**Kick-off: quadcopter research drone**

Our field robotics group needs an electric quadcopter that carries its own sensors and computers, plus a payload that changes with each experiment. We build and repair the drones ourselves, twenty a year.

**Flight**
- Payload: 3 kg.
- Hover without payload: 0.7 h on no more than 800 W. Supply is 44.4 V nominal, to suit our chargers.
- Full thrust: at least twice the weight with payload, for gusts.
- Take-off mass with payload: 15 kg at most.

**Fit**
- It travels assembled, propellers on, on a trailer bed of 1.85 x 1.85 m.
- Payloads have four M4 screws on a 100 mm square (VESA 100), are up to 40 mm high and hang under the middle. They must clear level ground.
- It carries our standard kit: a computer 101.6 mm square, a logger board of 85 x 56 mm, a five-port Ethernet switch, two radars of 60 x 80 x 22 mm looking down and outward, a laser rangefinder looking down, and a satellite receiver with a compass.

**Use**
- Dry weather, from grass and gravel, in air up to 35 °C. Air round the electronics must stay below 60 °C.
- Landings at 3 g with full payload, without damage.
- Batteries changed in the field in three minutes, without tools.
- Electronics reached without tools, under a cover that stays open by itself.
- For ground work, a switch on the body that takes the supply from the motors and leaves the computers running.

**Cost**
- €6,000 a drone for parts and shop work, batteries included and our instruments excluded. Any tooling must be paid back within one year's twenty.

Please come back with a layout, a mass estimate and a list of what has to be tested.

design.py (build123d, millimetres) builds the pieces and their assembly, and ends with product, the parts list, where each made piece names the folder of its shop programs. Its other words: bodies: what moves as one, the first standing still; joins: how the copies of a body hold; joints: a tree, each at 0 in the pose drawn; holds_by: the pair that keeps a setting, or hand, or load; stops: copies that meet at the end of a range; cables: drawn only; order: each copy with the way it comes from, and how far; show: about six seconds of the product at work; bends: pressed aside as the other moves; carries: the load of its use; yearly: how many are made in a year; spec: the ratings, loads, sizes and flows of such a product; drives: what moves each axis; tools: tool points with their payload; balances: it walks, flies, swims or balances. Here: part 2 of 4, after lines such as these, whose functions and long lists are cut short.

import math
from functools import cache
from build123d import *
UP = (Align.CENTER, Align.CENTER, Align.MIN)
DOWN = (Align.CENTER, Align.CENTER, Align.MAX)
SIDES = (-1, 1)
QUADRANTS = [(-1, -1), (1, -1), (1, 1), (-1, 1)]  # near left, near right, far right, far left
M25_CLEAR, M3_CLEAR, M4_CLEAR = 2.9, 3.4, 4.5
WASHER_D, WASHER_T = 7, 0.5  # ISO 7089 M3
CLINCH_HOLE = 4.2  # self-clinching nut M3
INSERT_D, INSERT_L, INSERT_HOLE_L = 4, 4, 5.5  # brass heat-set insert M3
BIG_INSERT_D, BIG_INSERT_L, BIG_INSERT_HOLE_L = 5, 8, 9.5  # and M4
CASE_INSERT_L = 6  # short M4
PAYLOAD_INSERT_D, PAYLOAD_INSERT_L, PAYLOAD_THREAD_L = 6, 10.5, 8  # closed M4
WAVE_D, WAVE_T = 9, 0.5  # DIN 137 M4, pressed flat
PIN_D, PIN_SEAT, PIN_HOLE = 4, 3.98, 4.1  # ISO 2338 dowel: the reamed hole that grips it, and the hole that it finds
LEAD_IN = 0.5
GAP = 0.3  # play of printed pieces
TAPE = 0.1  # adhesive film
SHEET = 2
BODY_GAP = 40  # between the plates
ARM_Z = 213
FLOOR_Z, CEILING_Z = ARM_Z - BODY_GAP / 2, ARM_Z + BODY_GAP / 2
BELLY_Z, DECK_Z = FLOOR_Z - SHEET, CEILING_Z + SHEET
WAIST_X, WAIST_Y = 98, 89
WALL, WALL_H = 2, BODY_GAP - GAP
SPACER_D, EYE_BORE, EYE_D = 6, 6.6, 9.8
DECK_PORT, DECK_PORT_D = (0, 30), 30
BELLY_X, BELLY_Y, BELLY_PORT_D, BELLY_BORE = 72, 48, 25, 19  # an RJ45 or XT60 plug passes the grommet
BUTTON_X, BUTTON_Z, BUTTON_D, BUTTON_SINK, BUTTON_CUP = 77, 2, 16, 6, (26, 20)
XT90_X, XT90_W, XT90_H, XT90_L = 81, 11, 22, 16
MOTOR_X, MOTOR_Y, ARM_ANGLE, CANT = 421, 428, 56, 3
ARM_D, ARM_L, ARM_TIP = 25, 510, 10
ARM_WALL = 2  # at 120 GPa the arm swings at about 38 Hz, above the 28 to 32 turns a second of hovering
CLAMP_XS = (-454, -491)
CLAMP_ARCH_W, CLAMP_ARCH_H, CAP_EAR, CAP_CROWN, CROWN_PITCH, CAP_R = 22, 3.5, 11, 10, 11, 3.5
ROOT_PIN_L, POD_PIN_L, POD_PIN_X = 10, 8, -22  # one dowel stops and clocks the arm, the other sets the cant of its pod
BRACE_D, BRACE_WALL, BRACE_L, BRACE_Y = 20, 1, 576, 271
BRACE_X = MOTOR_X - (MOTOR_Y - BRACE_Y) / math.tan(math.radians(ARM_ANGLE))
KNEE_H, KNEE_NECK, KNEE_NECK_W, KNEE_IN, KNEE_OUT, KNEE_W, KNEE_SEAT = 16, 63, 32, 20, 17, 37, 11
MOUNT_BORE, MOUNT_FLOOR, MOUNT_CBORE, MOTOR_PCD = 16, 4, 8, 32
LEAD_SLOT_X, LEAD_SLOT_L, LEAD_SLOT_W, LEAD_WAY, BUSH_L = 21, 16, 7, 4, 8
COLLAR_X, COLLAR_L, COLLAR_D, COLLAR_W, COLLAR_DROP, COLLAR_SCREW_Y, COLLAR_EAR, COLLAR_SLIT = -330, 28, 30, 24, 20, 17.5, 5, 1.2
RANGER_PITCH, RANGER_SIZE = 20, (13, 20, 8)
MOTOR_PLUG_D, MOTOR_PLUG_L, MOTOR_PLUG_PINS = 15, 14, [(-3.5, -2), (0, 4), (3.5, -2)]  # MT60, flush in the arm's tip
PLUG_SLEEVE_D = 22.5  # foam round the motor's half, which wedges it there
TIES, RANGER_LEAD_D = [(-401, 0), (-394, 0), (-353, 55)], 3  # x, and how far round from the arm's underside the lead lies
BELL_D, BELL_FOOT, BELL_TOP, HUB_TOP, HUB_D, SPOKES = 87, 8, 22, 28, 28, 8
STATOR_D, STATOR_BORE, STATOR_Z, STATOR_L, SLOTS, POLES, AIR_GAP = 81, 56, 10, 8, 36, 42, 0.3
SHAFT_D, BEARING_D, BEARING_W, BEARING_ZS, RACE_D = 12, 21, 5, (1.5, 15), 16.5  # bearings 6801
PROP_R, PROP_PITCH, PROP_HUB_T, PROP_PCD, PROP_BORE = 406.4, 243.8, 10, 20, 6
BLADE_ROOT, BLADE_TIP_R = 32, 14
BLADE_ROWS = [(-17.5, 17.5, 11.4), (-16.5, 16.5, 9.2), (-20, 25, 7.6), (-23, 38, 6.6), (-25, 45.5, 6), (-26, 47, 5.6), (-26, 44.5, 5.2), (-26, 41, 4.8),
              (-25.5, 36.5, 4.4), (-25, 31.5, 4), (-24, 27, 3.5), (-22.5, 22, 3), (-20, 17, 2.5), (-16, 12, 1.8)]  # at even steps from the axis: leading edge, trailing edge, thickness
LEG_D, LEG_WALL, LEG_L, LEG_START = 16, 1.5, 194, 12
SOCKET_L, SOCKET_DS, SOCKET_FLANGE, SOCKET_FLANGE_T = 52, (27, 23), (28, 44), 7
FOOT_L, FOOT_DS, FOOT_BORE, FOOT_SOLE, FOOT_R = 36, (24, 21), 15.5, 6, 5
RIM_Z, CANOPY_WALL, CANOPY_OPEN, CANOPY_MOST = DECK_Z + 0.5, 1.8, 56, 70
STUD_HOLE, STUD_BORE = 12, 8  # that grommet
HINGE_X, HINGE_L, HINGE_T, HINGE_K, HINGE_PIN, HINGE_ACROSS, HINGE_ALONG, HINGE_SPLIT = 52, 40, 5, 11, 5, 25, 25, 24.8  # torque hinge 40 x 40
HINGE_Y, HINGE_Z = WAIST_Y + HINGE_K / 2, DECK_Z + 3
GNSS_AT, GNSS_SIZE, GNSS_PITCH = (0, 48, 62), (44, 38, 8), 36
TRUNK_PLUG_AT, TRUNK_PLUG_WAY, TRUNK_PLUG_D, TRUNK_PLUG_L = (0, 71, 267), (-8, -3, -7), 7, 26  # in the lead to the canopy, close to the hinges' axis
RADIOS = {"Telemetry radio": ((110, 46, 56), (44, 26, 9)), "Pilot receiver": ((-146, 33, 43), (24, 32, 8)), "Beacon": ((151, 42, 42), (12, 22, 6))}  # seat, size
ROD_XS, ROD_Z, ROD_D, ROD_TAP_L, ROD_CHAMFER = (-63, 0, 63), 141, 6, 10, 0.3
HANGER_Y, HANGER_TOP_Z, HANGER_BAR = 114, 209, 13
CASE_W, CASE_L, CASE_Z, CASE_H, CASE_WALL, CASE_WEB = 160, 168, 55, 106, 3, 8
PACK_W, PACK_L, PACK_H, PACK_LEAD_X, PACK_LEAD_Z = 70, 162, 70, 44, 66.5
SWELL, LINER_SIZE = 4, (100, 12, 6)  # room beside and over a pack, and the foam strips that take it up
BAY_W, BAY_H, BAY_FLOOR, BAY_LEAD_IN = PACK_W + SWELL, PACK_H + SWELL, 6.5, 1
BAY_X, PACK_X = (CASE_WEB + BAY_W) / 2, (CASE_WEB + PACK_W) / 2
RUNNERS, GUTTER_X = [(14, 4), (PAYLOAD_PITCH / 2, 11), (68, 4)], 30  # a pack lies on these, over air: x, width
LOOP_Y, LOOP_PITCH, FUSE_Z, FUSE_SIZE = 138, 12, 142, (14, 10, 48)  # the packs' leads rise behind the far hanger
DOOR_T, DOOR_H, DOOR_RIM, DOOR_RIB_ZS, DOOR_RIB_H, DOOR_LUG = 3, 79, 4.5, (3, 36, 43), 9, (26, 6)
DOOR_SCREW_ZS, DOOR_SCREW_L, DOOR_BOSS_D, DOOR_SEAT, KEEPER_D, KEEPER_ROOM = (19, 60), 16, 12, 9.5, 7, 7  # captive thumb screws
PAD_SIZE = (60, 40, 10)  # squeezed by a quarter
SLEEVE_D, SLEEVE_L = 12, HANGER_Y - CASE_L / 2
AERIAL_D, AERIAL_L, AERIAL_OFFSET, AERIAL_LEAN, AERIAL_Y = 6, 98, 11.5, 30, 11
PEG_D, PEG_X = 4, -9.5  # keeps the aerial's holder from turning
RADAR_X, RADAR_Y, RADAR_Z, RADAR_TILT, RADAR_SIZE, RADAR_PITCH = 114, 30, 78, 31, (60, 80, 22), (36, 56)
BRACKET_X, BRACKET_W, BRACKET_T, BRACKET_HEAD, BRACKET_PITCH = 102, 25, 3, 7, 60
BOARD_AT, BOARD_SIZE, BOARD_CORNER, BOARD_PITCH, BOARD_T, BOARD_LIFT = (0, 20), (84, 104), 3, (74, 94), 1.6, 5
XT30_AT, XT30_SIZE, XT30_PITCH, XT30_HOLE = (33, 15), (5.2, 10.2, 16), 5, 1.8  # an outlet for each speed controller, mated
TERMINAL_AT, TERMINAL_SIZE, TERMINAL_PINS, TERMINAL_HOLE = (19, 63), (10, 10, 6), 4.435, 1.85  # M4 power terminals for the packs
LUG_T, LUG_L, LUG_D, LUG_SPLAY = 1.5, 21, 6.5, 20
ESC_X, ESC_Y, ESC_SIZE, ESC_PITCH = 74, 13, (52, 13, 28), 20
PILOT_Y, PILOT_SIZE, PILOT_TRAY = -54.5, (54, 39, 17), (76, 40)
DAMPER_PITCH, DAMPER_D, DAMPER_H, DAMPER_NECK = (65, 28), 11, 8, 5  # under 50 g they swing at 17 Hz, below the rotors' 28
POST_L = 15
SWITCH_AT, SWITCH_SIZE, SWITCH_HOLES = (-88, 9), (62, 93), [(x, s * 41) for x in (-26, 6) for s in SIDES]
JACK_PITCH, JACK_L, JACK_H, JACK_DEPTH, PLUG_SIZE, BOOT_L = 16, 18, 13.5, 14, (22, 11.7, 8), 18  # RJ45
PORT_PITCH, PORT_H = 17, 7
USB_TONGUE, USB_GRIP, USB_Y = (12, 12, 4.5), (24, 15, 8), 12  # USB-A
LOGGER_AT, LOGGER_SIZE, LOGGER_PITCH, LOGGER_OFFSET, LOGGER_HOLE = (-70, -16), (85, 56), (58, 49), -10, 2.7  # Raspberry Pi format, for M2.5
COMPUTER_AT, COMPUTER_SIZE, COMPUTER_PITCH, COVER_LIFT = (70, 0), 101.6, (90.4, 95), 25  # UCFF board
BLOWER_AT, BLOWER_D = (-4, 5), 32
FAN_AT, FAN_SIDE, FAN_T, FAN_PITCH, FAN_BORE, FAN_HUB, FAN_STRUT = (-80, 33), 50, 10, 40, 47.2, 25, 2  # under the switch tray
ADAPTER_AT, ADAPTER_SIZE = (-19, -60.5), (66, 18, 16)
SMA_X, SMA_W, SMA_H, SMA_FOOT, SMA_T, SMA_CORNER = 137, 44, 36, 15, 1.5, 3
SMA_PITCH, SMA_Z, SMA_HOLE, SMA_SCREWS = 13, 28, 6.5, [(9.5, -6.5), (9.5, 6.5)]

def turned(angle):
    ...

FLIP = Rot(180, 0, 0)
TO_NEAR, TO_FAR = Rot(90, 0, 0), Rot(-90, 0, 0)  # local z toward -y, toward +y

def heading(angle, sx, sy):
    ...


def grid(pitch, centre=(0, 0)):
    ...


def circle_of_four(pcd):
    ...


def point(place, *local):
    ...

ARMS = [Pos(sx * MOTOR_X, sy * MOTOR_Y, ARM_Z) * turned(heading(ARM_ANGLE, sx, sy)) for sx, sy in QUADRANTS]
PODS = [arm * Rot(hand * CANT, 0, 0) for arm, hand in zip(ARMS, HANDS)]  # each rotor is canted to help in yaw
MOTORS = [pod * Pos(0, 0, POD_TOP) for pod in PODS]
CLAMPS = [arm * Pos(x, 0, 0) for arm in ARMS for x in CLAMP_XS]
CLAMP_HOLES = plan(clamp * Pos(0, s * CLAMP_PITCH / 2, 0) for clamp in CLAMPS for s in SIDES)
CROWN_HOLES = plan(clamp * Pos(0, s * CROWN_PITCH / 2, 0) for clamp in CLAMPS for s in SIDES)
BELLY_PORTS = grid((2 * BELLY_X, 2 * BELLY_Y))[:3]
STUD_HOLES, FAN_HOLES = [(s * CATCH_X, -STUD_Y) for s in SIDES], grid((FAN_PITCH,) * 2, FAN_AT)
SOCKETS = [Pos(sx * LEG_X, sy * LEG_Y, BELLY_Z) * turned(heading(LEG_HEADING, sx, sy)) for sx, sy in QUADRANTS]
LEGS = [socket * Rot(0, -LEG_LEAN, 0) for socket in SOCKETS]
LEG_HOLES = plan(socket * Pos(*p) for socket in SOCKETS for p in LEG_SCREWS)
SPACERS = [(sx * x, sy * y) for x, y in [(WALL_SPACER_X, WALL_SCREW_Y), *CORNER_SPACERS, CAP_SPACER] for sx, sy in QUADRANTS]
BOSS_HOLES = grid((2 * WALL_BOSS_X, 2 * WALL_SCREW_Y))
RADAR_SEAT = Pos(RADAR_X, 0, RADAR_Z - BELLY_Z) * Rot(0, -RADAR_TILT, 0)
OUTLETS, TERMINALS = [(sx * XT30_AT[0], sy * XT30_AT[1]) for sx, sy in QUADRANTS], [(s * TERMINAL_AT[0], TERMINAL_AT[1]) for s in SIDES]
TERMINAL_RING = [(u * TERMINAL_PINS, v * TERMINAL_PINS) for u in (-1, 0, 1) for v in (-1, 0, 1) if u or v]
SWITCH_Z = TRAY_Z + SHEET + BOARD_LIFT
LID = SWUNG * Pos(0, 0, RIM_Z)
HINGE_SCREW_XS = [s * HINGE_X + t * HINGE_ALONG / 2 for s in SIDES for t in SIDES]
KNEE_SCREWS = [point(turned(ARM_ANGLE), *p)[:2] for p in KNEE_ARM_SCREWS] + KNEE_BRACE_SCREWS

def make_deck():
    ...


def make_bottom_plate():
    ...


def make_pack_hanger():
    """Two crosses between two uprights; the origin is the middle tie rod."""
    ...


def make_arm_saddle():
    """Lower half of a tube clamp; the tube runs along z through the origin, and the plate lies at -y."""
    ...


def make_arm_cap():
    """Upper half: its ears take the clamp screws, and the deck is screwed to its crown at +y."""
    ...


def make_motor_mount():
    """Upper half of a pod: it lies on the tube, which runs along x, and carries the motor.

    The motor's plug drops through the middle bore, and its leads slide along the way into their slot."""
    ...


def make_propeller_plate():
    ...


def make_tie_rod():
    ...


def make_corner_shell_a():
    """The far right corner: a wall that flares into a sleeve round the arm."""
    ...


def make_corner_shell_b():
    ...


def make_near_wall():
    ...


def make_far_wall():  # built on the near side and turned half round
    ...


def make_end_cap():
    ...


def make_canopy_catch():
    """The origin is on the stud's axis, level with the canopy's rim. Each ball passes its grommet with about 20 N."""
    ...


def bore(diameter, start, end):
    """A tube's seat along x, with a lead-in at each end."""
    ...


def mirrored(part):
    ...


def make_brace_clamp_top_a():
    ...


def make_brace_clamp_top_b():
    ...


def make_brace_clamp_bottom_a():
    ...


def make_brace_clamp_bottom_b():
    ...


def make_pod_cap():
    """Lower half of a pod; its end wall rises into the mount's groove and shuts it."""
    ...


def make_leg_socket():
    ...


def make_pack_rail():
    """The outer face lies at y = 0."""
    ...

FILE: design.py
def make_pack_door():  # its rim lies on the case at z = 0
    with BuildPart() as door:
        with Locations(*[(s * GUTTER_X, (CASE_WALL + BAY_FLOOR) / 2, 0) for s in SIDES]):  # lugs that find the gutters under the packs
            Box(DOOR_LUG[0], BAY_FLOOR - CASE_WALL - 2 * GAP, DOOR_LUG[1], align=DOWN)
        chamfer(door.edges().group_by(Axis.Z)[0], 0.8)
        with BuildSketch():
            RectangleRounded(CASE_W, DOOR_H, 3, align=(Align.CENTER, Align.MIN))
            with Locations(*[(s * PACK_LEAD_X, DOOR_H) for s in SIDES]):  # notches for the packs' leads
                RectangleRounded(22, 2 * (DOOR_H - PACK_LEAD_Z + 4), 4, mode=Mode.SUBTRACT)
        extrude(amount=DOOR_RIM + DOOR_T)
        with Locations(*[(s * BAY_X, BAY_FLOOR, 0) for s in SIDES]):  # room for the pads
            Box(BAY_W, BAY_H, DOOR_RIM, align=(Align.CENTER, Align.MIN, Align.MIN), mode=Mode.SUBTRACT)
        with BuildSketch(Plane.XY.offset(DOOR_RIM + DOOR_T)), Locations(*[(0, z) for z in DOOR_RIB_ZS]):  # stiffening ribs
            SlotOverall(CASE_W - 10, DOOR_T)
        extrude(amount=DOOR_RIB_H)
        with Locations(*[(0, z, 0) for z in DOOR_SCREW_ZS]):  # bosses, with room for a screw's keeper to draw back
            Cylinder(DOOR_BOSS_D / 2, DOOR_SEAT, align=UP)
            Cylinder(M4_CLEAR / 2, DOOR_SEAT, align=UP, mode=Mode.SUBTRACT)
            Cylinder(KEEPER_D / 2 + GAP, KEEPER_ROOM, align=UP, mode=Mode.SUBTRACT)
    return door.part


def make_pack_pad():
    with BuildPart() as pad:
        with BuildSketch():
            RectangleRounded(*PAD_SIZE[:2], 4)
        extrude(amount=PAD_SIZE[2])
    return pad.part


def make_bay_liner():
    with BuildPart() as liner:
        with BuildSketch():
            SlotOverall(*LINER_SIZE[:2])
        extrude(amount=LINER_SIZE[2])
    return liner.part


def make_radar_bracket():
    length, width, _ = RADAR_SIZE
    inner, outer = (point(RADAR_SEAT, s * length / 2, 0, 0)[::2] for s in SIDES)
    with BuildPart() as bracket:
        with BuildSketch(Plane.XZ) as cheek:
            Polygon(inner, outer, (BRACKET_X + BRACKET_W / 2, 0), (BRACKET_X - BRACKET_W / 2, 0), align=None)
        extrude(amount=width / 2, both=True)
        with BuildPart(mode=Mode.PRIVATE) as room:
            with Locations(RADAR_SEAT * Pos(0, 0, BRACKET_T)):
                Box(4 * length, width - 2 * BRACKET_T, 3 * length, align=UP)
            split(bisect_by=Plane.XY.offset(-BRACKET_HEAD), keep=Keep.BOTTOM)
        add(room.part, mode=Mode.SUBTRACT)
        with BuildSketch(Plane.XZ), Locations((BRACKET_X + 4, -52)):
            SlotOverall(52, 16, rotation=96)
        extrude(amount=width, both=True, mode=Mode.SUBTRACT)
        with Locations(*[RADAR_SEAT * Pos(*p) for p in grid(RADAR_PITCH)]):
            Cylinder(M3_CLEAR / 2, 3 * BRACKET_T, mode=Mode.SUBTRACT)
        with Locations(RADAR_SEAT):
            Cylinder(12, 3 * BRACKET_T, mode=Mode.SUBTRACT)  # for the radar's lead
        with Locations(*[(BRACKET_X, s * BRACKET_PITCH / 2) for s in SIDES]):
            Hole(INSERT_D / 2, INSERT_HOLE_L)
    return bracket.part


def make_arm_collar():
    """A slit sleeve with a seat for the rangefinder under it."""
    with BuildPart() as collar:
        with BuildSketch(Plane.YZ):
            Circle(COLLAR_D / 2)
            with Locations((0, -COLLAR_DROP)):
                RectangleRounded(COLLAR_W, 11, 2, align=(Align.CENTER, Align.MIN))
        extrude(amount=COLLAR_L / 2, both=True)
        with BuildSketch(), Locations((0, COLLAR_SCREW_Y - 3)):
            RectangleRounded(12, 14, 3)
        extrude(amount=COLLAR_EAR, both=True)
        add(bore(ARM_D, -COLLAR_L / 2, COLLAR_L / 2), mode=Mode.SUBTRACT)
        Box(COLLAR_L, COLLAR_D, COLLAR_SLIT, align=(Align.CENTER, Align.MIN, Align.CENTER), mode=Mode.SUBTRACT)
        with Locations((0, COLLAR_SCREW_Y, 0)):
            Cylinder(M3_CLEAR / 2, COLLAR_EAR, align=UP, mode=Mode.SUBTRACT)
            Cylinder(INSERT_D / 2, COLLAR_EAR, align=DOWN, mode=Mode.SUBTRACT)
        with Locations(*[(s * RANGER_PITCH / 2, 0, -COLLAR_DROP) for s in SIDES]):
            Cylinder(INSERT_D / 2, INSERT_HOLE_L, align=UP, mode=Mode.SUBTRACT)
    return collar.part


def make_aerial_holder():
    """Stands in for one sleeve on a tie rod, along z."""
    with BuildPart() as holder:
        Cylinder(SLEEVE_D / 2, SLEEVE_L, align=UP)
        with Locations((-AERIAL_OFFSET / 2, 0, AERIAL_Y)):
            Box(AERIAL_OFFSET, 8, 8)
        with Locations(Pos(-AERIAL_OFFSET, 0, AERIAL_Y) * TO_FAR):
            Cylinder(AERIAL_D / 2 + WALL, 12)
            Cylinder((AERIAL_D + GAP) / 2, 12, mode=Mode.SUBTRACT)
        with BuildSketch(), Locations((PEG_X / 2, 0)):
            SlotCenterToCenter(-PEG_X, PEG_D + WALL)
        extrude(amount=WALL)
        with Locations((PEG_X, 0, 0)):
            Cylinder(PEG_D / 2, CASE_WALL, align=DOWN)
        Cylinder(ROD_D / 2 + GAP, SLEEVE_L, align=UP, mode=Mode.SUBTRACT)
    return holder.part


def make_power_board():
    with BuildPart() as board:
        with BuildSketch():
            RectangleRounded(*BOARD_SIZE, BOARD_CORNER)
            with Locations(*grid(BOARD_PITCH)):
                Circle(3.2 / 2, mode=Mode.SUBTRACT)
            with Locations(*[(x, y - BOARD_AT[1]) for x, y in TERMINALS]):
                Circle(4.3 / 2, mode=Mode.SUBTRACT)
                with Locations(*TERMINAL_RING):
                    Circle(TERMINAL_HOLE / 2, mode=Mode.SUBTRACT)
            with Locations(*[(x, y - BOARD_AT[1]) for x, y in OUTLETS]), GridLocations(0, XT30_PITCH, 1, 2):
                Circle(XT30_HOLE / 2, mode=Mode.SUBTRACT)
        extrude(amount=BOARD_T)
    return board.part


# ---------------------------------------------------------------- bought: arm, motor and propeller

def ring(outside, inside, height, z=0):
    with BuildPart() as part:
        with BuildSketch(Plane.XY.offset(z)):
            Circle(outside / 2)
            Circle(inside / 2, mode=Mode.SUBTRACT)
        extrude(amount=height)
    return part.part


def make_arm(hand):
    """It slides in along x until its notch stops on the root pin; the hole for the pod's pin is turned by the rotor's cant."""
    root = ARM_TIP - ARM_L
    with BuildPart() as arm:
        with BuildSketch(Plane.YZ.offset(root)):
            Circle(ARM_D / 2)
            Circle(ARM_D / 2 - ARM_WALL, mode=Mode.SUBTRACT)
        extrude(amount=ARM_L)
        with BuildSketch(), Locations((root, 0)):
            SlotCenterToCenter(2 * (CLAMP_XS[1] - root), PIN_HOLE)
        extrude(amount=-ARM_D, mode=Mode.SUBTRACT)
        with Locations(Rot(hand * CANT, 0, 0) * Pos(POD_PIN_X, 0, 0)):
            Cylinder(PIN_HOLE / 2, ARM_D, align=UP, mode=Mode.SUBTRACT)
    return arm.part


def make_motor_base():
    tower, seat = BEARING_ZS[1] + BEARING_W, STATOR_BORE / 2
    with BuildPart() as base:
        with BuildSketch(Plane.XZ):
            Polygon((BEARING_D / 2, 0), (seat - 1, 0), (seat + 1.5, 3), (seat + 1.5, STATOR_Z), (seat, STATOR_Z), (seat, STATOR_Z + STATOR_L), (seat - 1.5, STATOR_Z + STATOR_L),
                    (seat - 1.5, 3), (12.5, 3), (12.5, tower), (BEARING_D / 2, tower), (BEARING_D / 2, BEARING_ZS[1]), (9.5, BEARING_ZS[1]),
                    (9.5, BEARING_ZS[0] + BEARING_W), (BEARING_D / 2, BEARING_ZS[0] + BEARING_W), align=None)
        revolve(axis=Axis.Z)
        with Locations(*circle_of_four(MOTOR_PCD)):
            Cylinder(4, 9, align=UP)
            Cylinder(4 / 2, 9, align=UP, mode=Mode.SUBTRACT)  # tapped M4
        with BuildSketch(), PolarLocations(LEAD_SLOT_X, 4):  # air windows; the leads leave by one
            SlotOverall(LEAD_SLOT_L + 2, LEAD_SLOT_W + 1, rotation=90)
        extrude(amount=3, mode=Mode.SUBTRACT)
    return base.part


def make_motor_stator():
    with BuildPart() as stator:
        with BuildSketch():
            Circle(STATOR_D / 2)
            Circle(STATOR_D / 2 - 1.2, mode=Mode.SUBTRACT)
            with PolarLocations(STATOR_D / 2, SLOTS, start_angle=180 / SLOTS):
                Rectangle(4, 1.6, mode=Mode.SUBTRACT)
            with PolarLocations(STATOR_BORE / 2 + 1, SLOTS):
                Rectangle((STATOR_D - STATOR_BORE) / 2 - 1.5, 2.2, align=(Align.MIN, Align.CENTER))
            Circle(STATOR_BORE / 2 + 2.5)
            Circle(STATOR_BORE / 2, mode=Mode.SUBTRACT)
        extrude(amount=STATOR_L)
    return stator.part


def make_motor_winding():
    """One coil on each tooth, linked by the star ring under them."""
    start, length = STATOR_BORE / 2 + 2.8, 8
    with BuildPart() as coil:
        with BuildSketch(Plane.YZ.offset(start)), Locations((0, STATOR_L / 2)):
            SlotOverall(STATOR_L + 4.2, 4.8, rotation=90)
            Rectangle(2.2, STATOR_L, mode=Mode.SUBTRACT)
        extrude(amount=length)
    with BuildPart() as winding:
        add(ring(2 * start + 3, 2 * start - 2, 1.2, -2.6))
        with PolarLocations(0, SLOTS):
            add(coil.part)
    return winding.part


def make_motor_magnets():
    """The magnets on their steel ring."""
    with BuildPart() as magnets:
        with BuildSketch():
            Circle(BELL_D / 2)
            Circle(BELL_D / 2 - 1.2, mode=Mode.SUBTRACT)
        extrude(amount=BELL_TOP - BELL_FOOT - 3)
        with BuildSketch(Plane.XY.offset(STATOR_Z - BELL_FOOT)), PolarLocations(STATOR_D / 2 + AIR_GAP, POLES):
            Rectangle(1.8, 5, align=(Align.MIN, Align.CENTER))
        extrude(amount=STATOR_L)
    return magnets.part


def make_motor_bell():
    rim, under = BELL_D / 2, BEARING_ZS[1] + BEARING_W
    with BuildPart() as spoke:
        with BuildSketch(Plane.XZ):
            Polygon((HUB_D / 2 - 2, under + 1), (rim - 2, BELL_TOP - 1.4), (rim - 2, BELL_TOP - 0.1), (rim - 12, BELL_TOP + 1.5), (HUB_D / 2 - 2, BELL_TOP + 3), align=None)
        extrude(amount=1.5, both=True)
    with BuildPart() as bell:
        with BuildSketch(Plane.XZ):
            Polygon((rim - 2.5, BELL_TOP - 3), (rim, BELL_TOP - 3), (rim, BELL_TOP - 0.8), (rim - 0.8, BELL_TOP), (rim - 2.5, BELL_TOP), align=None)
            Polygon((SHAFT_D / 2, under + 0.6), (HUB_D / 2, under + 0.6), (HUB_D / 2, HUB_TOP), (SHAFT_D / 2, HUB_TOP), align=None)
        revolve(axis=Axis.Z)
        with PolarLocations(0, SPOKES, start_angle=180 / SPOKES):
            add(spoke.part)
        with Locations(*[(x, y, HUB_TOP) for x, y in circle_of_four(PROP_PCD)]):
            Hole(3 / 2, HUB_TOP - under)  # tapped M3
    return bell.part


def make_motor_shaft():
    """Hollow, with its retaining ring under the lower bearing, a shoulder on the upper one and a pilot for the propeller."""
    low, high = BEARING_ZS[0], BEARING_ZS[1] + BEARING_W
    with BuildPart() as shaft:
        with BuildSketch(Plane.XZ):
            Polygon((4, low - 1.2), (7.3, low - 1.2), (7.3, low), (SHAFT_D / 2, low), (SHAFT_D / 2, high), (7.3, high), (7.3, high + 0.6),
                    (SHAFT_D / 2, high + 0.6), (SHAFT_D / 2, HUB_TOP), (PROP_BORE / 2, HUB_TOP), (PROP_BORE / 2, HUB_TOP + 5.5),
                    (PROP_BORE / 2 - LEAD_IN, HUB_TOP + 6), (0, HUB_TOP + 6), (0, HUB_TOP - 3), (4, HUB_TOP - 3), align=None)
        revolve(axis=Axis.Z)
    return shaft.part


def blade_section(side, radius, lead, trail, thick):
    """A cambered section at the blade angle that the pitch gives; it flattens and fills out toward the hub."""
    blend = min(max(radius - BLADE_ROOT, 0) / 70, 1)
    slope = PROP_PITCH / (2 * math.pi * max(radius, 120)) * blend
    points = []
    for k in range(16):
        turn = 2 * math.pi * (k if side > 0 else 8 - k) / 16
        s, rise = (1 - math.cos(turn)) / 2, round(math.sin(turn), 9)
        skin = thick / 2 * math.copysign(abs(rise) ** (0.45 + 0.55 * blend), rise) * (1 + 0.6 * blend * math.cos(turn))
        camber = 0.14 * blend * (trail - lead) * s * (1 - s)
        points.append((side * radius, side * (lead + (trail - lead) * s), PROP_HUB_T / 2 + 2 * blend - slope * (trail - lead) * s + camber + skin))
    return Face(Wire([Edge.make_spline(half, parameters=list(range(9))) for half in (points[:9], points[8:] + points[:1])]))


def make_propeller_cw():
    last = len(BLADE_ROWS) - 1
    with BuildPart() as propeller:
        loft([blade_section(math.copysign(1, k), abs(k) * PROP_R / last, *BLADE_ROWS[abs(k)]) for k in range(-last, last + 1)])
        with BuildSketch(Plane.XY.offset(-PROP_HUB_T)):  # the leading corner of each tip is round
            with PolarLocations(0, 2), Locations((PROP_R - BLADE_TIP_R + 1, BLADE_ROWS[-1][0] + BLADE_TIP_R - 3)):
                Rectangle(2 * BLADE_TIP_R, 2 * BLADE_TIP_R, align=(Align.MIN, Align.MAX))
                Circle(BLADE_TIP_R, mode=Mode.SUBTRACT)
        extrude(amount=3 * PROP_HUB_T, mode=Mode.SUBTRACT)
        with Locations(Pos(0, 0, PROP_HUB_T), FLIP):  # flat seats
            Cylinder(BLADE_ROOT, PROP_HUB_T, align=UP, mode=Mode.SUBTRACT)
        with Locations((0, 0, PROP_HUB_T)):
            Hole((PROP_BORE + 0.05) / 2, PROP_HUB_T)
            with Locations(*circle_of_four(PROP_PCD)):
                Hole(M3_CLEAR / 2, PROP_HUB_T)
    return propeller.part


def make_propeller_ccw():
    return mirrored(make_propeller_cw())


# ---------------------------------------------------------------- bought: electrics

def block(size, radius=2, align=UP):
    with BuildPart() as part:
        Box(*size, align=align)
        fillet(part.edges().filter_by(Axis.Z), radius)
    return part.part


def bare_board(size, holes, hole_d=3.2):
    with BuildPart() as board:
        with BuildSketch():
            RectangleRounded(*size, 3)
            with Locations(*holes):
                Circle(hole_d / 2, mode=Mode.SUBTRACT)
        extrude(amount=BOARD_T)
    return board.part


def make_pack():
    with BuildPart() as pack:
        Box(PACK_W, PACK_L, PACK_H, align=UP)
        fillet(pack.edges(), 3)
    return pack.part


def make_speed_controller():
    length, width, height = ESC_SIZE
    with BuildPart() as esc:
        Box(*ESC_SIZE, align=UP)
        with Locations(*[(0, s * width / 2, height / 2) for s in SIDES]), GridLocations(4, 0, 11, 1):  # cooling fins
            Box(2, 4, height, mode=Mode.SUBTRACT)
        with Locations(*[(s * ESC_PITCH / 2, 0, 0) for s in SIDES]):
            Cylinder(3 / 2, 6, align=UP, mode=Mode.SUBTRACT)  # tapped M3
    return esc.part


def make_flight_controller():
    with BuildPart() as pilot:
        add(block(PILOT_SIZE, 4))
        chamfer(pilot.edges().group_by(Axis.Z)[-1], 1)
        with Locations((0, 0, PILOT_SIZE[2])), GridLocations(14, 16, 3, 2):  # JST-GH sockets
            Box(9, 4.5, 3, align=DOWN, mode=Mode.SUBTRACT)
    return pilot.part


def make_damper():
    """Hollow ball, buttoned through the bottom plate and the tray; z = 0 is the plate's face."""
    with BuildPart() as damper:
        with BuildSketch(Plane.XZ), Locations((0, DAMPER_H / 2)):
            Circle(DAMPER_D / 2)
            Rectangle(DAMPER_D, DAMPER_H, mode=Mode.INTERSECT)
            Rectangle(DAMPER_NECK, DAMPER_H + 2 * SHEET)
            with GridLocations(0, DAMPER_H + 2 * SHEET + 1.5, 1, 2):
                RectangleRounded(DAMPER_NECK + 2.5, 1.5, 0.6)
            Ellipse(DAMPER_D / 2 - 0.8, DAMPER_H / 2 - 0.5, mode=Mode.SUBTRACT)
            Rectangle(DAMPER_D, 3 * DAMPER_H, align=(Align.MAX, Align.CENTER), mode=Mode.SUBTRACT)
            Rectangle(DAMPER_NECK - 2, 3 * DAMPER_H, mode=Mode.SUBTRACT)
        revolve(axis=Axis.Z)
    return damper.part


def make_fan_frame():
    """The air leaves at z = 0, past the struts."""
    with BuildPart() as frame:
        with BuildSketch():
            RectangleRounded(FAN_SIDE, FAN_SIDE, 4)
            Circle(FAN_BORE / 2, mode=Mode.SUBTRACT)
            with Locations(*grid((FAN_PITCH,) * 2)):
                Circle(4.3 / 2, mode=Mode.SUBTRACT)
        extrude(amount=FAN_T)
        with BuildSketch():
            Circle(FAN_HUB / 2)
            with PolarLocations(0, 3, start_angle=180):
                Rectangle(FAN_BORE / 2 + 0.5, 3.8, align=(Align.MIN, Align.CENTER))
        extrude(amount=FAN_STRUT)
    return frame.part


def make_fan_rotor():
    low, high = FAN_STRUT + 0.4, FAN_T - 0.5
    with BuildPart() as rotor:
        with Locations((0, 0, (low + high) / 2)):
            Cylinder(FAN_HUB / 2, high - low)
            with PolarLocations(FAN_BORE / 2 - 6, 7):  # flat blades
                Box(13, 9, 0.8, rotation=(40, 0, 0))
            Cylinder(FAN_BORE / 2 - 0.7, FAN_T, mode=Mode.INTERSECT)
    return rotor.part


def make_switch_board():
    with BuildPart() as board:
        add(bare_board(SWITCH_SIZE, SWITCH_HOLES))
        with Locations((-3, 0, BOARD_T)), GridLocations(5, 7, 3, 10):  # rows of small parts
            Box(2, 3.2, 1, align=UP)
    return board.part


def make_switch_jacks():
    with BuildPart() as jacks:
        Box(JACK_L, 5 * JACK_PITCH, JACK_H, align=(Align.MAX, Align.CENTER, Align.MIN))
        with Locations((0, 0, JACK_H / 2)), GridLocations(0, JACK_PITCH, 1, 5):
            Box(2 * JACK_DEPTH, PLUG_SIZE[1] + 0.1, PLUG_SIZE[2] + 0.1, mode=Mode.SUBTRACT)
    return jacks.part


def make_patch_plug():
    """RJ45 plug with its boot; the origin is the jack's mouth."""
    length, width, height = PLUG_SIZE
    with BuildPart() as plug:
        with Locations((-JACK_DEPTH, 0, 0)):
            Box(*PLUG_SIZE, align=(Align.MIN, Align.CENTER, Align.CENTER))
        for x, size, radius in ((1, (width + 2, height + 2), 1.5), (length - JACK_DEPTH + 4, (width + 2, height + 2), 1.5), (length - JACK_DEPTH + BOOT_L, (6.5, 6.5), 3)):
            with BuildSketch(Plane.YZ.offset(x)):
                RectangleRounded(*size, radius)
        loft(ruled=True)
    return plug.part


def make_short_plug():
    """RJ45 plug without a boot; the origin is the jack's mouth."""
    with BuildPart() as plug:
        with Locations((-JACK_DEPTH, 0, 0)):
            Box(*PLUG_SIZE, align=(Align.MIN, Align.CENTER, Align.CENTER))
    return plug.part


def make_ports():
    """A computer's row of sockets"""
    with BuildPart() as ports:
        Box(JACK_L, 3 * PORT_PITCH - 1, JACK_H, align=(Align.MAX, Align.CENTER, Align.MIN))
        with Locations((0, 0, PORT_H)), GridLocations(0, PORT_PITCH, 1, 3):
            Box(2 * JACK_DEPTH, PLUG_SIZE[1] + 0.1, PLUG_SIZE[2] + 0.1, mode=Mode.SUBTRACT)
    return ports.part


def make_usb_socket():
    """The origin is its mouth."""
    depth, width, height = USB_TONGUE
    with BuildPart() as socket:
        Box(depth + 2, width + 2, PORT_H, align=(Align.MAX, Align.CENTER, Align.CENTER))
        Box(2 * depth, width - 0.04, height - 0.04, mode=Mode.SUBTRACT)  # its springs grip the plug
    return socket.part


def make_usb_plug():
    with BuildPart() as plug:
        Box(*USB_GRIP, align=(Align.MIN, Align.CENTER, Align.CENTER))
        fillet(plug.edges().filter_by(Axis.X), 2)
        Box(*USB_TONGUE, align=(Align.MAX, Align.CENTER, Align.CENTER))
    return plug.part


def make_computer_cooler():
    with BuildPart() as cooler:
        with Locations((5, 0, 0)):
            add(block((80, 82, COVER_LIFT - 3), 8))
        with Locations((*BLOWER_AT, COVER_LIFT - 3)):
            Cylinder(BLOWER_D / 2 + 3, 8, align=DOWN, mode=Mode.SUBTRACT)
            Cylinder(BLOWER_D / 4, 8, align=DOWN)
        with Locations((*BLOWER_AT, COVER_LIFT - 11)), PolarLocations(BLOWER_D / 2 - 3, 11):  # blower blades
            Box(9, 0.8, 7, rotation=(0, 0, 20), align=UP)
        with Locations((45, 0, COVER_LIFT / 2)), GridLocations(0, 4, 1, 15):  # outlet fins
            Box(16, 2.5, 12, mode=Mode.SUBTRACT)
    return cooler.part


def make_usb_adapter():
    with BuildPart() as adapter:
        Box(*ADAPTER_SIZE, align=UP)
        fillet(adapter.edges().filter_by(Axis.X), 3)
        with Locations((-ADAPTER_SIZE[0] / 2, 0, ADAPTER_SIZE[2] / 2)):
            Box(2 * JACK_DEPTH, PLUG_SIZE[1] + 0.1, PLUG_SIZE[2] + 0.1, mode=Mode.SUBTRACT)
    return adapter.part


def make_sma_socket():
    """Bulkhead socket; z = 0 is the panel's inner face."""
    with BuildPart() as socket:
        with BuildSketch():
            RegularPolygon(4, 6, major_radius=False)
        extrude(amount=-2)
        Cylinder(6.35 / 2, 11, align=UP)
        Cylinder(2, 8, align=DOWN)
        with Locations((0, 0, 11)):
            Hole(2.3, 2)
    return socket.part


def hexagon_nut(flats, bore_d, height):
    with BuildPart() as nut:
        with BuildSketch():
            RegularPolygon(flats / 2, 6, major_radius=False)
            Circle(bore_d / 2, mode=Mode.SUBTRACT)
        extrude(amount=height)
    return nut.part


def make_gnss_receiver():
    with BuildPart() as receiver:
        add(block(GNSS_SIZE, 4, DOWN))
        with Locations(*[(s * GNSS_PITCH / 2, 0, 0) for s in SIDES]):
            Hole(M3_CLEAR / 2)
    return receiver.part


def make_radar():
    with BuildPart() as radar:
        Box(*RADAR_SIZE, align=DOWN)
        chamfer(radar.edges().group_by(Axis.Z)[0], 4)
        with Locations((0, 0, -RADAR_SIZE[2] / 2)):  # seam between the housing and the radome
            Box(RADAR_SIZE[0], RADAR_SIZE[1], 1, mode=Mode.SUBTRACT)
            Box(RADAR_SIZE[0] - 2, RADAR_SIZE[1] - 2, 1)
        Cylinder(6, 6, align=UP)  # gland
        with Locations(*grid(RADAR_PITCH)):
            Cylinder(3 / 2, 7, align=DOWN, mode=Mode.SUBTRACT)  # tapped M3
    return radar.part


def make_rangefinder():
    with BuildPart() as ranger:
        add(block((COLLAR_L, 18, SHEET), 3, DOWN))
        add(block(RANGER_SIZE, 3, DOWN))
        with Locations(*[(0, s * 4.5, -RANGER_SIZE[2]) for s in SIDES]):  # lenses
            Cylinder(3, 2, mode=Mode.SUBTRACT)
        with Locations(*[(s * RANGER_PITCH / 2, 0, 0) for s in SIDES]):
            Hole(M3_CLEAR / 2, SHEET)
    return ranger.part


def make_aerial():
    with BuildPart() as aerial:
        Cylinder(AERIAL_D / 2, AERIAL_L, align=UP)
        fillet(aerial.edges().sort_by(Axis.Z)[-1], 2.5)
    return aerial.part


def make_xt90_socket():
    with BuildPart() as socket:
        add(block((XT90_W, XT90_H, XT90_L), 1.5))
        Box(XT90_W - 2, XT90_H - 2, 10, align=UP, mode=Mode.SUBTRACT)
    return socket.part


def make_xt90_plug():
    with BuildPart() as plug:
        add(block((XT90_W, XT90_H, 16), 1.5, DOWN))
        Box(XT90_W - 2.1, XT90_H - 2.1, 10, align=UP)
    return plug.part


def xt30_tongue(play):
    """Two cut corners let it in one way only."""
    with BuildPart() as tongue:
        Box(XT30_SIZE[0] - 1.4 + play, XT30_SIZE[1] - 1.4 + play, XT30_SIZE[2] / 2, align=UP)
        chamfer(tongue.edges().filter_by(Axis.Z).group_by(Axis.Y)[-1], 1.2)
    return tongue.part


def make_xt30_socket():
    """It stands on the board at z = 0."""
    with BuildPart() as socket:
        add(block((*XT30_SIZE[:2], WALL), 0.5))
        add(xt30_tongue(0))
        with GridLocations(0, XT30_PITCH, 1, 2):
            Cylinder(XT30_HOLE / 2 - 0.05, BOARD_T + 1, align=DOWN)
    return socket.part


def make_xt30_plug():
    with BuildPart() as plug:
        with Locations((0, 0, WALL)):
            add(block((*XT30_SIZE[:2], XT30_SIZE[2] - WALL), 0.5))
        add(xt30_tongue(-0.04), mode=Mode.SUBTRACT)  # it grips the tongue
    return plug.part


def make_pack_terminal():
    """It stands on the board at z = 0."""
    with BuildPart() as terminal:
        Box(*TERMINAL_SIZE, align=UP)
        with Locations(*TERMINAL_RING):
            Box(1.13, 1.13, BOARD_T + 1, align=DOWN)
        with Locations((0, 0, TERMINAL_SIZE[2])):
            Hole(4 / 2)  # tapped M4
    return terminal.part


def make_cable_lug():
    """Its palm lies on z = 0, and the wire leaves along x."""
    with BuildPart() as lug:
        with BuildSketch():
            Circle(TERMINAL_SIZE[0] / 2)
            Rectangle(LUG_L / 2 + 1, LUG_D - 1, align=(Align.MIN, Align.CENTER))
            Circle(4.3 / 2, mode=Mode.SUBTRACT)
        extrude(amount=LUG_T)
        with Locations(Pos(LUG_L, 0, LUG_D / 2 - 0.2) * Rot(0, 90, 0)):
            Cylinder(LUG_D / 2, LUG_L / 2 + 1, align=DOWN)
    return lug.part


def make_trunk_plug():
    """Mated pair in its boots, along z"""
    with BuildPart() as plug:
        Cylinder(TRUNK_PLUG_D / 2, TRUNK_PLUG_L, align=UP)
        chamfer(plug.edges().filter_by(GeomType.CIRCLE), 1.5)
        add(ring(TRUNK_PLUG_D + 1, TRUNK_PLUG_D - 1, LEAD_IN, TRUNK_PLUG_L / 2), mode=Mode.SUBTRACT)
    return plug.part


def keyed_pin(diameter, length):
    """Round with a flat, which lets it into its socket one way only."""
    with BuildPart() as pin:
        Cylinder(diameter / 2, length, align=DOWN)
        split(bisect_by=Plane.YZ.offset(diameter / 2 - 1.2), keep=Keep.BOTTOM)
    return pin.part

def make_motor_socket():
    with BuildPart() as socket:
        Cylinder(MOTOR_PLUG_D / 2, MOTOR_PLUG_L, align=DOWN)
        add(keyed_pin(MOTOR_PLUG_D - 2, 8), mode=Mode.SUBTRACT)
    return socket.part


def make_motor_plug():
    with BuildPart() as plug:
        Cylinder(MOTOR_PLUG_D / 2, MOTOR_PLUG_L, align=UP)
        add(keyed_pin(MOTOR_PLUG_D - 2.05, 8))
    return plug.part


def make_button_body():
    """Panel push button, 16 mm; z = 0 is the panel's face."""
    with BuildPart() as body:
        Cylinder(9, 2, align=UP)
        chamfer(body.edges().sort_by(Axis.Z)[-1], 0.8)
        Cylinder(BUTTON_D / 2, 15, align=DOWN)
        Cylinder(BUTTON_D / 2 - 1, 26, align=DOWN)
        with Locations((0, 0, -26)), GridLocations(4, 0, 3, 1):
            Box(0.5, 2.8, 7, align=DOWN)
        with Locations((0, 0, 2)):
            Cylinder(6.1, 5.1, align=DOWN, mode=Mode.SUBTRACT)
    return body.part


def make_button_nut():
    with BuildPart() as nut:
        with BuildSketch(Plane.XY.offset(-WALL)):
            RegularPolygon(18 / 2, 6, major_radius=False)
            Circle(BUTTON_D / 2 + 0.04, mode=Mode.SUBTRACT)
        extrude(amount=-3)
    return nut.part


def make_button_cap():
    with BuildPart() as cap:
        with Locations((0, 0, -0.5)):
            Cylinder(6, 2.8, align=UP)
        fillet(cap.edges().sort_by(Axis.Z)[-1], 0.25)
    return cap.part


# ---------------------------------------------------------------- bought: hardware

def hinge_leaf(side, low, high):
    """Torque hinge leaf, open flat on z = 0; its barrel reaches from low to high along the pin, which runs along y."""
    inner = HINGE_K / 2 + 0.3
    with BuildPart() as leaf:
        with Locations((side * (HINGE_L / 2 + inner) / 2, 0, HINGE_T / 2)):
            Box(HINGE_L / 2 - inner, HINGE_L, HINGE_T)
        fillet(leaf.edges().filter_by(Axis.Z).sort_by(lambda e: side * e.center().X)[-2:], 3)
        chamfer(leaf.faces().sort_by(Axis.Z)[-1].edges().sort_by(lambda e: side * e.center().X)[1:], 0.6)
        with Locations((side * (inner + 0.1) / 2, (low + high) / 2, HINGE_T / 2)):
            Box(inner + 0.1, high - low, HINGE_T)
        with Locations(Pos(0, (low + high) / 2, HINGE_K / 2) * TO_NEAR):
            Cylinder(HINGE_K / 2, high - low)
            Cylinder(HINGE_PIN / 2 + 0.02, high - low, mode=Mode.SUBTRACT)
        with Locations(*[(side * HINGE_ACROSS / 2, s * HINGE_ALONG / 2, HINGE_T) for s in SIDES]):
            CounterSinkHole(4.3 / 2, 8.6 / 2, counter_sink_angle=90)
    return leaf.part


def make_hinge_pin():
    with BuildPart() as pin:
        with Locations(Pos(0, 0, HINGE_K / 2) * TO_NEAR):
            Cylinder(HINGE_PIN / 2, HINGE_L - 1)
    return pin.part


def make_foot():
    sole, neck = (d / 2 for d in FOOT_DS)
    with BuildPart() as foot:
        with BuildSketch(Plane.XZ) as profile:
            Polygon((0, 0), (sole, 0), (sole, FOOT_L / 2), (neck, FOOT_L), (FOOT_BORE / 2, FOOT_L), (FOOT_BORE / 2, FOOT_SOLE), (0, FOOT_SOLE), align=None)
            fillet(profile.vertices().sort_by_distance((sole, 0, 0))[0], FOOT_R)
        revolve(axis=Axis.Z)
    return foot.part


def grommet(hole, bore_d, outside, lip):
    """z = 0 is the underside of the plate."""
    with BuildPart() as part:
        add(ring(outside, bore_d, SHEET + 2 * lip, -lip))
        fillet(part.edges().filter_by(GeomType.CIRCLE), 0.8)
        add(ring(outside + 1, hole, SHEET), mode=Mode.SUBTRACT)
    return part.part


def make_lead_bush():
    """Slit to go round the leads; it lines the slot in a motor mount, which squeezes it. z = 0 is the underside of its lip."""
    with BuildPart() as bush:
        with BuildSketch():
            SlotOverall(LEAD_SLOT_L + GAP, LEAD_SLOT_W + GAP, rotation=90)
        extrude(amount=-BUSH_L)
        with BuildSketch():
            SlotOverall(LEAD_SLOT_L + 0.8, LEAD_SLOT_W + 0.8, rotation=90)
        extrude(amount=1)
        with BuildSketch():
            SlotOverall(LEAD_SLOT_L - 2, LEAD_SLOT_W - 2, rotation=90)
            Rectangle(LEAD_SLOT_W, GAP, align=(Align.MAX, Align.CENTER))
        extrude(amount=BUSH_L, both=True, mode=Mode.SUBTRACT)
    return bush.part


def make_cable_tie():
    """Round the arm and the lead that lies on it at +x."""
    r, strap = ARM_D / 2, 1.2
    apex = r + 1.15 * RANGER_LEAD_D
    x = r * r / apex  # where the strap leaves the tube
    with BuildPart() as tie:
        with BuildSketch():
            for grow, mode in ((1 + strap / r, Mode.ADD), (1, Mode.SUBTRACT)):
                Circle(r * grow, mode=mode)
                Polygon(*[(grow * u, grow * v) for u, v in ((x, -math.sqrt(r * r - x * x)), (apex, 0), (x, math.sqrt(r * r - x * x)))], align=None, mode=mode)
        extrude(amount=1.8, both=True)
        with Locations(turned(45) * Pos(0, ARM_D / 2 + 0.5, 0)):
            Box(6, 5, 6, align=(Align.CENTER, Align.MIN, Align.CENTER))
    return tie.part


def button_screw(d, length):
    """ISO 7380."""
    head, high = 0.95 * d, 0.55 * d
    with BuildPart() as screw:
        with BuildSketch(Plane.XZ):
            with BuildLine():
                Polyline((0.4 * d, high), (0, high), (0, -length), (0.4 * d, -length), (d / 2, 0.1 * d - length), (d / 2, 0), (head, 0), (head, 0.08 * d))
                RadiusArc((head, 0.08 * d), (0.4 * d, high), -1.1 * d)
            make_face()
        revolve(axis=Axis.Z)
        with BuildSketch(Plane.XY.offset(high)):
            RegularPolygon({2.5: 1.5, 3: 2, 4: 2.5}[d] / 2, 6, major_radius=False)
        extrude(amount=-0.35 * d, mode=Mode.SUBTRACT)
    return screw.part


def cap_screw(d, length):
    """ISO 4762."""
    with BuildPart() as screw:
        Cylinder((1.5 * d + 1) / 2, d, align=UP)
        chamfer(screw.edges().sort_by(Axis.Z)[-1], 0.1 * d)
        Cylinder(d / 2, length, align=DOWN)
        with BuildSketch(Plane.XY.offset(d)):
            RegularPolygon({3: 2.5, 4: 3}[d] / 2, 6, major_radius=False)
        extrude(amount=-0.55 * d, mode=Mode.SUBTRACT)
    return screw.part


def sunk_screw(d, length):
    """ISO 10642."""
    with BuildPart() as screw:
        Cone(d / 2, 1.12 * d, 0.62 * d, align=DOWN)
        Cylinder(d / 2, length, align=DOWN)
        with BuildSketch():
            RegularPolygon({3: 2, 4: 2.5}[d] / 2, 6, major_radius=False)
        extrude(amount=-0.37 * d, mode=Mode.SUBTRACT)
    return screw.part


def make_forming_screw():
    """Pan head, 2.9 x 22."""
    with BuildPart() as screw:
        Cylinder(2.75, 2.4, align=UP)
        fillet(screw.edges().sort_by(Axis.Z)[-1], 1)
        Cylinder(2.9 / 2, 22, align=DOWN)
        with Locations((0, 0, 2.4)), PolarLocations(0, 2, angular_range=180):
            Box(3, 0.7, 1.4, align=DOWN, mode=Mode.SUBTRACT)
    return screw.part


def make_thumb_screw():
    """DIN 464 M4."""
    head, disc, high, collar, grooves = 16, 3.5, 9.5, 8, 46
    with BuildPart() as screw:
        with Locations((0, 0, high)):
            Cylinder(head / 2, disc, align=DOWN)
            chamfer(screw.edges().filter_by(GeomType.CIRCLE), 0.4)
            with PolarLocations(head / 2, grooves):  # straight knurl
                Box(0.6, 0.6, disc, rotation=(0, 0, 45), align=DOWN, mode=Mode.SUBTRACT)
        Cylinder(collar / 2, high - disc, align=UP)
        Cylinder(4 / 2, DOOR_SCREW_L, align=DOWN)
        chamfer(screw.faces().sort_by(Axis.Z)[0].edges(), 0.4)
    return screw.part


def lock_nut(d):
    """ISO 10511."""
    flats, hexagon, collar = {3: (5.5, 2.4, 1.6), 4: (7, 3.2, 1.8)}[d]
    with BuildPart() as nut:
        add(hexagon_nut(flats, d, hexagon))
        add(ring(flats - 0.3, d, collar, hexagon))
    return nut.part


def make_clinch_nut():
    """Self-clinching nut M3; z = 0 is the sheet's face."""
    with BuildPart() as nut:
        add(ring(6.3, 3, 1.5))
        add(ring(CLINCH_HOLE, 3, 0.9, -0.9))
    return nut.part


def make_payload_insert():
    """Closed at its far end, where a long screw stops short of the packs; z = 0 is its open face."""
    with BuildPart() as closed:
        Cylinder(PAYLOAD_INSERT_D / 2, PAYLOAD_INSERT_L, align=DOWN)
        Cylinder(4 / 2, PAYLOAD_THREAD_L, align=DOWN, mode=Mode.SUBTRACT)  # tapped M4
        Cylinder(3.3 / 2, PAYLOAD_THREAD_L + 1, align=DOWN, mode=Mode.SUBTRACT)
    return closed.part


def dowel(length):
    """ISO 2338."""
    with BuildPart() as pin:
        Cylinder(PIN_D / 2, length, align=UP)
        chamfer(pin.edges().filter_by(GeomType.CIRCLE), 0.4)
    return pin.part


# ---------------------------------------------------------------- assembly

def on_top(points, z):
    return [Pos(x, y, z) for x, y in points]


def beneath(points, z):
    return [Pos(x, y, z) * FLIP for x, y in points]


ALONG_X = Rot(0, 90, 0)  # local z toward +x
BODY = Pos(0, 0, ARM_Z)
KNEES = [Pos(sx * BRACE_X, sy * BRACE_Y, ARM_Z) for sx, sy in QUADRANTS]
KNEE_HOLES = [knee * Pos(sx * x, sy * y, KNEE_SEAT) for knee, (sx, sy) in zip(KNEES, QUADRANTS) for x, y in KNEE_SCREWS]
CLAMP_UP = Rot(0, 90, 0) * turned(90)  # a clamp half's z along the arm, its y upward
COLLAR = ARMS[1] * Pos(COLLAR_X, 0, 0)
CAGE_SIDES = [turned(0), turned(180)]  # near, far
DOOR = Pos(0, CASE_L / 2, CASE_Z) * turned(180) * TO_NEAR
BUTTON = Pos(BUTTON_X, BUTTON_SINK - WAIST_Y, ARM_Z + BUTTON_Z) * TO_NEAR
XT90S = [Pos(s * XT90_X, WAIST_Y, ARM_Z - 1) * TO_NEAR for s in SIDES]
SWITCH = Pos(*SWITCH_AT, SWITCH_Z)
JACKS = SWITCH * Pos(SWITCH_SIZE[0] / 2, 0, BOARD_T)
PORTS = [JACKS * Pos(0, k * JACK_PITCH, JACK_H / 2) for k in range(-2, 3)]
ADAPTER = Pos(*ADAPTER_AT, DECK_Z)
ADAPTER_PORT = ADAPTER * turned(180) * Pos(ADAPTER_SIZE[0] / 2, 0, ADAPTER_SIZE[2] / 2)
LOGGER, COMPUTER = Pos(*LOGGER_AT, DECK_Z + POST_L), Pos(*COMPUTER_AT, DECK_Z + POST_L)
LOGGER_PORTS, COMPUTER_PORTS = LOGGER * Pos(LOGGER_SIZE[0] / 2 + 8, 0, BOARD_T), COMPUTER * turned(180) * Pos(COMPUTER_SIZE / 2 + 3, 12, BOARD_T)
SHORT_PLUGS = [ports * Pos(0, PORT_PITCH, PORT_H) for ports in (LOGGER_PORTS, COMPUTER_PORTS)]
USB = LOGGER * Pos(-LOGGER_SIZE[0] / 2 - 1, USB_Y, BOARD_T + PORT_H / 2) * turned(180)
MOTOR_PLUGS = [arm * Pos(ARM_TIP - MOTOR_PLUG_L, 0, 0) * ALONG_X for arm in ARMS]
FUSES = [Pos(s * XT90_X, LOOP_Y + s * LOOP_PITCH / 2, FUSE_Z) for s in SIDES]
SMAS = [Pos(SMA_X - SMA_T, k * SMA_PITCH, DECK_Z + SMA_Z) * ALONG_X for k in (-1, 0, 1)]
HINGES = [Pos(s * HINGE_X, WAIST_Y, HINGE_Z) * TO_FAR * turned(-90) for s in SIDES]
CATCHES = [LID * Pos(x, y, 0) for x, y in STUD_HOLES]
TRUNK_PLUG = Plane(TRUNK_PLUG_AT, z_dir=TRUNK_PLUG_WAY).location
WALL_HINGE_HOLES = [Pos(x, WAIST_Y, HINGE_Z - HINGE_ACROSS / 2) * TO_FAR for x in HINGE_SCREW_XS]
LID_HINGE_HOLES = [LID * Pos(x, WAIST_Y, HINGE_Z + HINGE_ACROSS / 2 - RIM_Z) * TO_FAR for x in HINGE_SCREW_XS]
GNSS_HOLES = [LID * Pos(s * GNSS_PITCH / 2, *GNSS_AT[1:]) * FLIP for s in SIDES]
RADIO_SEATS = {name: LID * Pos(x, y, z - TAPE) for name, ((x, y, z), _) in RADIOS.items()}
RAIL_FACE_HOLES = [side * Pos(x, -HANGER_Y, HANGER_TOP_Z) * TO_NEAR for side in CAGE_SIDES for x in ROD_XS]
RANGER_HOLES = [COLLAR * Pos(s * RANGER_PITCH / 2, 0, -COLLAR_DROP) * FLIP for s in SIDES]
PILOT_Z = FLOOR_Z + DAMPER_H + SHEET
BOARD_TOP = FLOOR_Z + BOARD_LIFT + BOARD_T
XT30S = [Pos(x, y, BOARD_TOP) * turned(90 - 90 * sy) for (x, y), (_, sy) in zip(OUTLETS, QUADRANTS)]
LUGS = [Pos(x, y, BOARD_TOP + TERMINAL_SIZE[2]) * turned(heading(LUG_SPLAY, s, -1)) for (x, y), s in zip(TERMINALS, SIDES)]
PACK_Z = CASE_Z + BAY_FLOOR
LINERS = [p * turned(90) for s in SIDES for p in (Pos(s * PACK_X, 0, PACK_Z + BAY_H) * FLIP, Pos(s * (BAY_X + BAY_W / 2), 0, PACK_Z + PACK_H / 2) * Rot(0, -s * 90, 0))]
DOOR_HOLES = [DOOR * Pos(0, z, 0) for z in DOOR_SCREW_ZS]
PAYLOAD_PLUG, SERVO_PLUG = Pos(93, -100, 186) * Rot(0, 8, 0), Pos(16, -122, 165) * Rot(0, 45, 0)

if __name__ == "__main__":
    m3 = {length: button_screw(3, length) for length in (6, 8, 10, 12, 14, 20, 25, 35)}
    plate_screw, clamp_screw, motor_screw, hinge_screw = button_screw(4, 8), cap_screw(4, 20), button_screw(4, 12), sunk_screw(4, 12)
    knee_screw, pod_screw, nut, insert = make_forming_screw(), cap_screw(3, 16), lock_nut(3), ring(INSERT_D, 3, INSERT_L, -INSERT_L)
    washer, clinch_nut, big_insert = ring(WASHER_D, 3.2, WASHER_T), make_clinch_nut(), ring(BIG_INSERT_D, 4, BIG_INSERT_L, -BIG_INSERT_L)
    spacer, post, lifter = ring(SPACER_D, 3, BODY_GAP), ring(SPACER_D, 3, POST_L), ring(SPACER_D, 3.2, BOARD_LIFT)
    saddle, cap, socket, foot, end_cap = make_arm_saddle(), make_arm_cap(), make_leg_socket(), make_foot(), make_end_cap()
    corner_a, corner_b = make_corner_shell_a(), make_corner_shell_b()
    top_a, top_b, bottom_a, bottom_b = make_brace_clamp_top_a(), make_brace_clamp_top_b(), make_brace_clamp_bottom_a(), make_brace_clamp_bottom_b()
    arm_cw, arm_ccw, root_pin, pod_pin, tie = make_arm(-1), make_arm(1), dowel(ROOT_PIN_L), dowel(POD_PIN_L), make_cable_tie()
    brace, leg = ring(BRACE_D, BRACE_D - 2 * BRACE_WALL, BRACE_L), ring(LEG_D, LEG_D - 2 * LEG_WALL, LEG_L)
    mount, pod_cap, bush, prop_plate = make_motor_mount(), make_pod_cap(), make_lead_bush(), make_propeller_plate()
    base, stator, winding, magnets, bell, shaft = make_motor_base(), make_motor_stator(), make_motor_winding(), make_motor_magnets(), make_motor_bell(), make_motor_shaft()
    outer_race, inner_race = ring(BEARING_D, RACE_D, BEARING_W), ring(RACE_D - 0.1, SHAFT_D, BEARING_W)
    prop_cw, prop_ccw, esc, damper = make_propeller_cw(), make_propeller_ccw(), make_speed_controller(), make_damper()
    rail, hanger, rod, sleeve, pack, pad = make_pack_rail(), make_pack_hanger(), make_tie_rod(), ring(SLEEVE_D, ROD_D + 0.4, SLEEVE_L), make_pack(), make_pack_pad()
    bracket, radar, catch, liner, plug = make_radar_bracket(), make_radar(), make_canopy_catch(), make_bay_liner(), make_patch_plug()
    fixed_leaf, moving_leaf = hinge_leaf(-1, -HINGE_L / 2, HINGE_SPLIT - HINGE_L / 2), hinge_leaf(1, HINGE_SPLIT - HINGE_L / 2 + 0.2, HINGE_L / 2)
    hinge_pin, ports, short_plug, sma, sma_nut = make_hinge_pin(), make_ports(), make_short_plug(), make_sma_socket(), hexagon_nut(8, 6.35, 2)
    xt90_socket, xt90_plug, cover_spacer = make_xt90_socket(), make_xt90_plug(), ring(SPACER_D, 3.2, COVER_LIFT)
    xt30_socket, xt30_plug, terminal, lug = make_xt30_socket(), make_xt30_plug(), make_pack_terminal(), make_cable_lug()
    belly_grommet, catch_grommet = grommet(BELLY_PORT_D, BELLY_BORE, 31, 2), grommet(STUD_HOLE, STUD_BORE, 16, 2)
    thumb_screw, wave_washer, keeper, case_insert = make_thumb_screw(), ring(WAVE_D, 4.3, WAVE_T), ring(KEEPER_D, 3.92, 0.5), ring(BIG_INSERT_D, 4, CASE_INSERT_L, -CASE_INSERT_L)
    logger_post, logger_screw, fan_screw, fan_nut = ring(5, 2.5, POST_L), button_screw(2.5, 6), button_screw(4, 20), lock_nut(4)
    motor_socket, motor_plug, fuse = make_motor_socket(), make_motor_plug(), block(FUSE_SIZE, 3)
    plug_sleeve, payload_insert = ring(PLUG_SLEEVE_D, MOTOR_PLUG_D - 0.5, MOTOR_PLUG_L), make_payload_insert()
    radios = {name: block(size, 2, DOWN) for name, (_, size) in RADIOS.items()}
    assembly = Compound(children=[
        Pos(0, 0, BELLY_Z) * make_bottom_plate(),  # Bottom plate-1
        *[p * clinch_nut for p in on_top(LEG_HOLES, FLOOR_Z)],  # Leg nut
        Pos(0, 0, CEILING_Z) * make_deck(),  # Deck-1
        *[p * spacer for p in on_top(SPACERS, FLOOR_Z)],  # Frame spacer
        *[p * m3[8] for p in beneath(SPACERS, BELLY_Z)],  # Belly screw
        *[p * m3[8] for p in on_top(SPACERS, DECK_Z)],  # Deck screw
        *[p * CLAMP_UP * saddle for p in CLAMPS],  # Arm saddle
        *[p * Pos(CLAMP_XS[1], 0, -BODY_GAP / 2) * root_pin for p in ARMS],  # Root pin
        *[p * CLAMP_UP * cap for p in CLAMPS],  # Arm cap
        *[p * plate_screw for p in beneath(CLAMP_HOLES, BELLY_Z)],  # Saddle screw
        *[p * clamp_screw for p in on_top(CLAMP_HOLES, ARM_Z + CAP_EAR)],  # Arm clamp screw
        *[p * plate_screw for p in on_top(CROWN_HOLES, DECK_Z)],  # Crown screw
        *[p * belly_grommet for p in on_top(BELLY_PORTS, BELLY_Z)],  # Belly grommet
        Pos(*DECK_PORT, CEILING_Z) * grommet(DECK_PORT_D, 24, 37, 2.2),  # Deck grommet-1
        *[p * catch_grommet for p in on_top(STUD_HOLES, CEILING_Z)],  # Catch grommet

        BODY * make_near_wall(),  # Near wall-1
        BODY * turned(180) * make_far_wall(),  # Far wall-1
        *[BODY * turned(a) * corner_a for a in (180, 0)],  # Corner shell A
        *[BODY * turned(a) * corner_b for a in (0, 180)],  # Corner shell B
        *[BODY * turned(a) * end_cap for a in (180, 0)],  # End cap
        *[p * insert for p in on_top(BOSS_HOLES, CEILING_Z)],  # Wall insert
        *[p * m3[6] for p in on_top(BOSS_HOLES, DECK_Z)],  # Wall screw
        BUTTON * make_button_body(),  # Stop button-1
        BUTTON * make_button_cap(),  # Stop button cap-1
        BUTTON * make_button_nut(),  # Stop button nut-1
        *[p * xt90_socket for p in XT90S],  # Pack socket
        *[p * xt90_plug for p in XT90S],  # Pack plug
        *[p * fuse for p in FUSES],  # Pack fuse

        *[p * socket for p in SOCKETS],  # Leg socket
        *[p * Pos(0, 0, -LEG_START - LEG_L) * leg for p in LEGS],  # Leg
        *[p * Pos(0, 0, -LEG_START - LEG_L - FOOT_SOLE) * foot for p in LEGS],  # Foot
        *[p * washer for p in beneath(LEG_HOLES, BELLY_Z - SOCKET_FLANGE_T)],  # Leg washer
        *[p * m3[12] for p in beneath(LEG_HOLES, BELLY_Z - SOCKET_FLANGE_T - WASHER_T)],  # Leg screw

        *[ARMS[k] * arm_cw for k in (0, 2)],  # Arm CW
        *[ARMS[k] * arm_ccw for k in (1, 3)],  # Arm CCW
        *[Pos(-BRACE_L / 2, s * BRACE_Y, ARM_Z) * ALONG_X * brace for s in SIDES],  # Brace
        *[KNEES[k] * turned(a) * top_a for k, a in ((0, 180), (2, 0))],  # Brace clamp top A
        *[KNEES[k] * turned(a) * top_b for k, a in ((1, 0), (3, 180))],  # Brace clamp top B
        *[KNEES[k] * turned(a) * FLIP * bottom_a for k, a in ((0, 180), (2, 0))],  # Brace clamp bottom A
        *[KNEES[k] * turned(a) * FLIP * bottom_b for k, a in ((1, 0), (3, 180))],  # Brace clamp bottom B
        *[p * knee_screw for p in KNEE_HOLES],  # Brace screw
        COLLAR * make_arm_collar(),  # Arm collar-1
        *[p * insert for p in [COLLAR * Pos(0, COLLAR_SCREW_Y, -COLLAR_EAR) * FLIP, *RANGER_HOLES]],  # Collar insert
        COLLAR * Pos(0, COLLAR_SCREW_Y, COLLAR_EAR) * m3[10],  # Collar screw-1
        COLLAR * Pos(0, 0, -COLLAR_DROP) * make_rangefinder(),  # Rangefinder-1
        *[p * Pos(0, 0, SHEET) * m3[6] for p in RANGER_HOLES],  # Rangefinder screw
        *[ARMS[1] * Pos(x, 0, 0) * ALONG_X * turned(-angle) * tie for x, angle in TIES],  # Cable tie

        *[PODS[k] * mount for k in (0, 3)],  # Tail motor mount
        *[PODS[k] * pod_cap for k in (0, 3)],  # Tail pod cap
        *[PODS[k] * mount for k in (1, 2)],  # Nose motor mount
        *[PODS[k] * pod_cap for k in (1, 2)],  # Nose pod cap
        *[p * Pos(POD_PIN_X, 0, -POD_PIN_L) * pod_pin for p in MOTORS],  # Pod pin
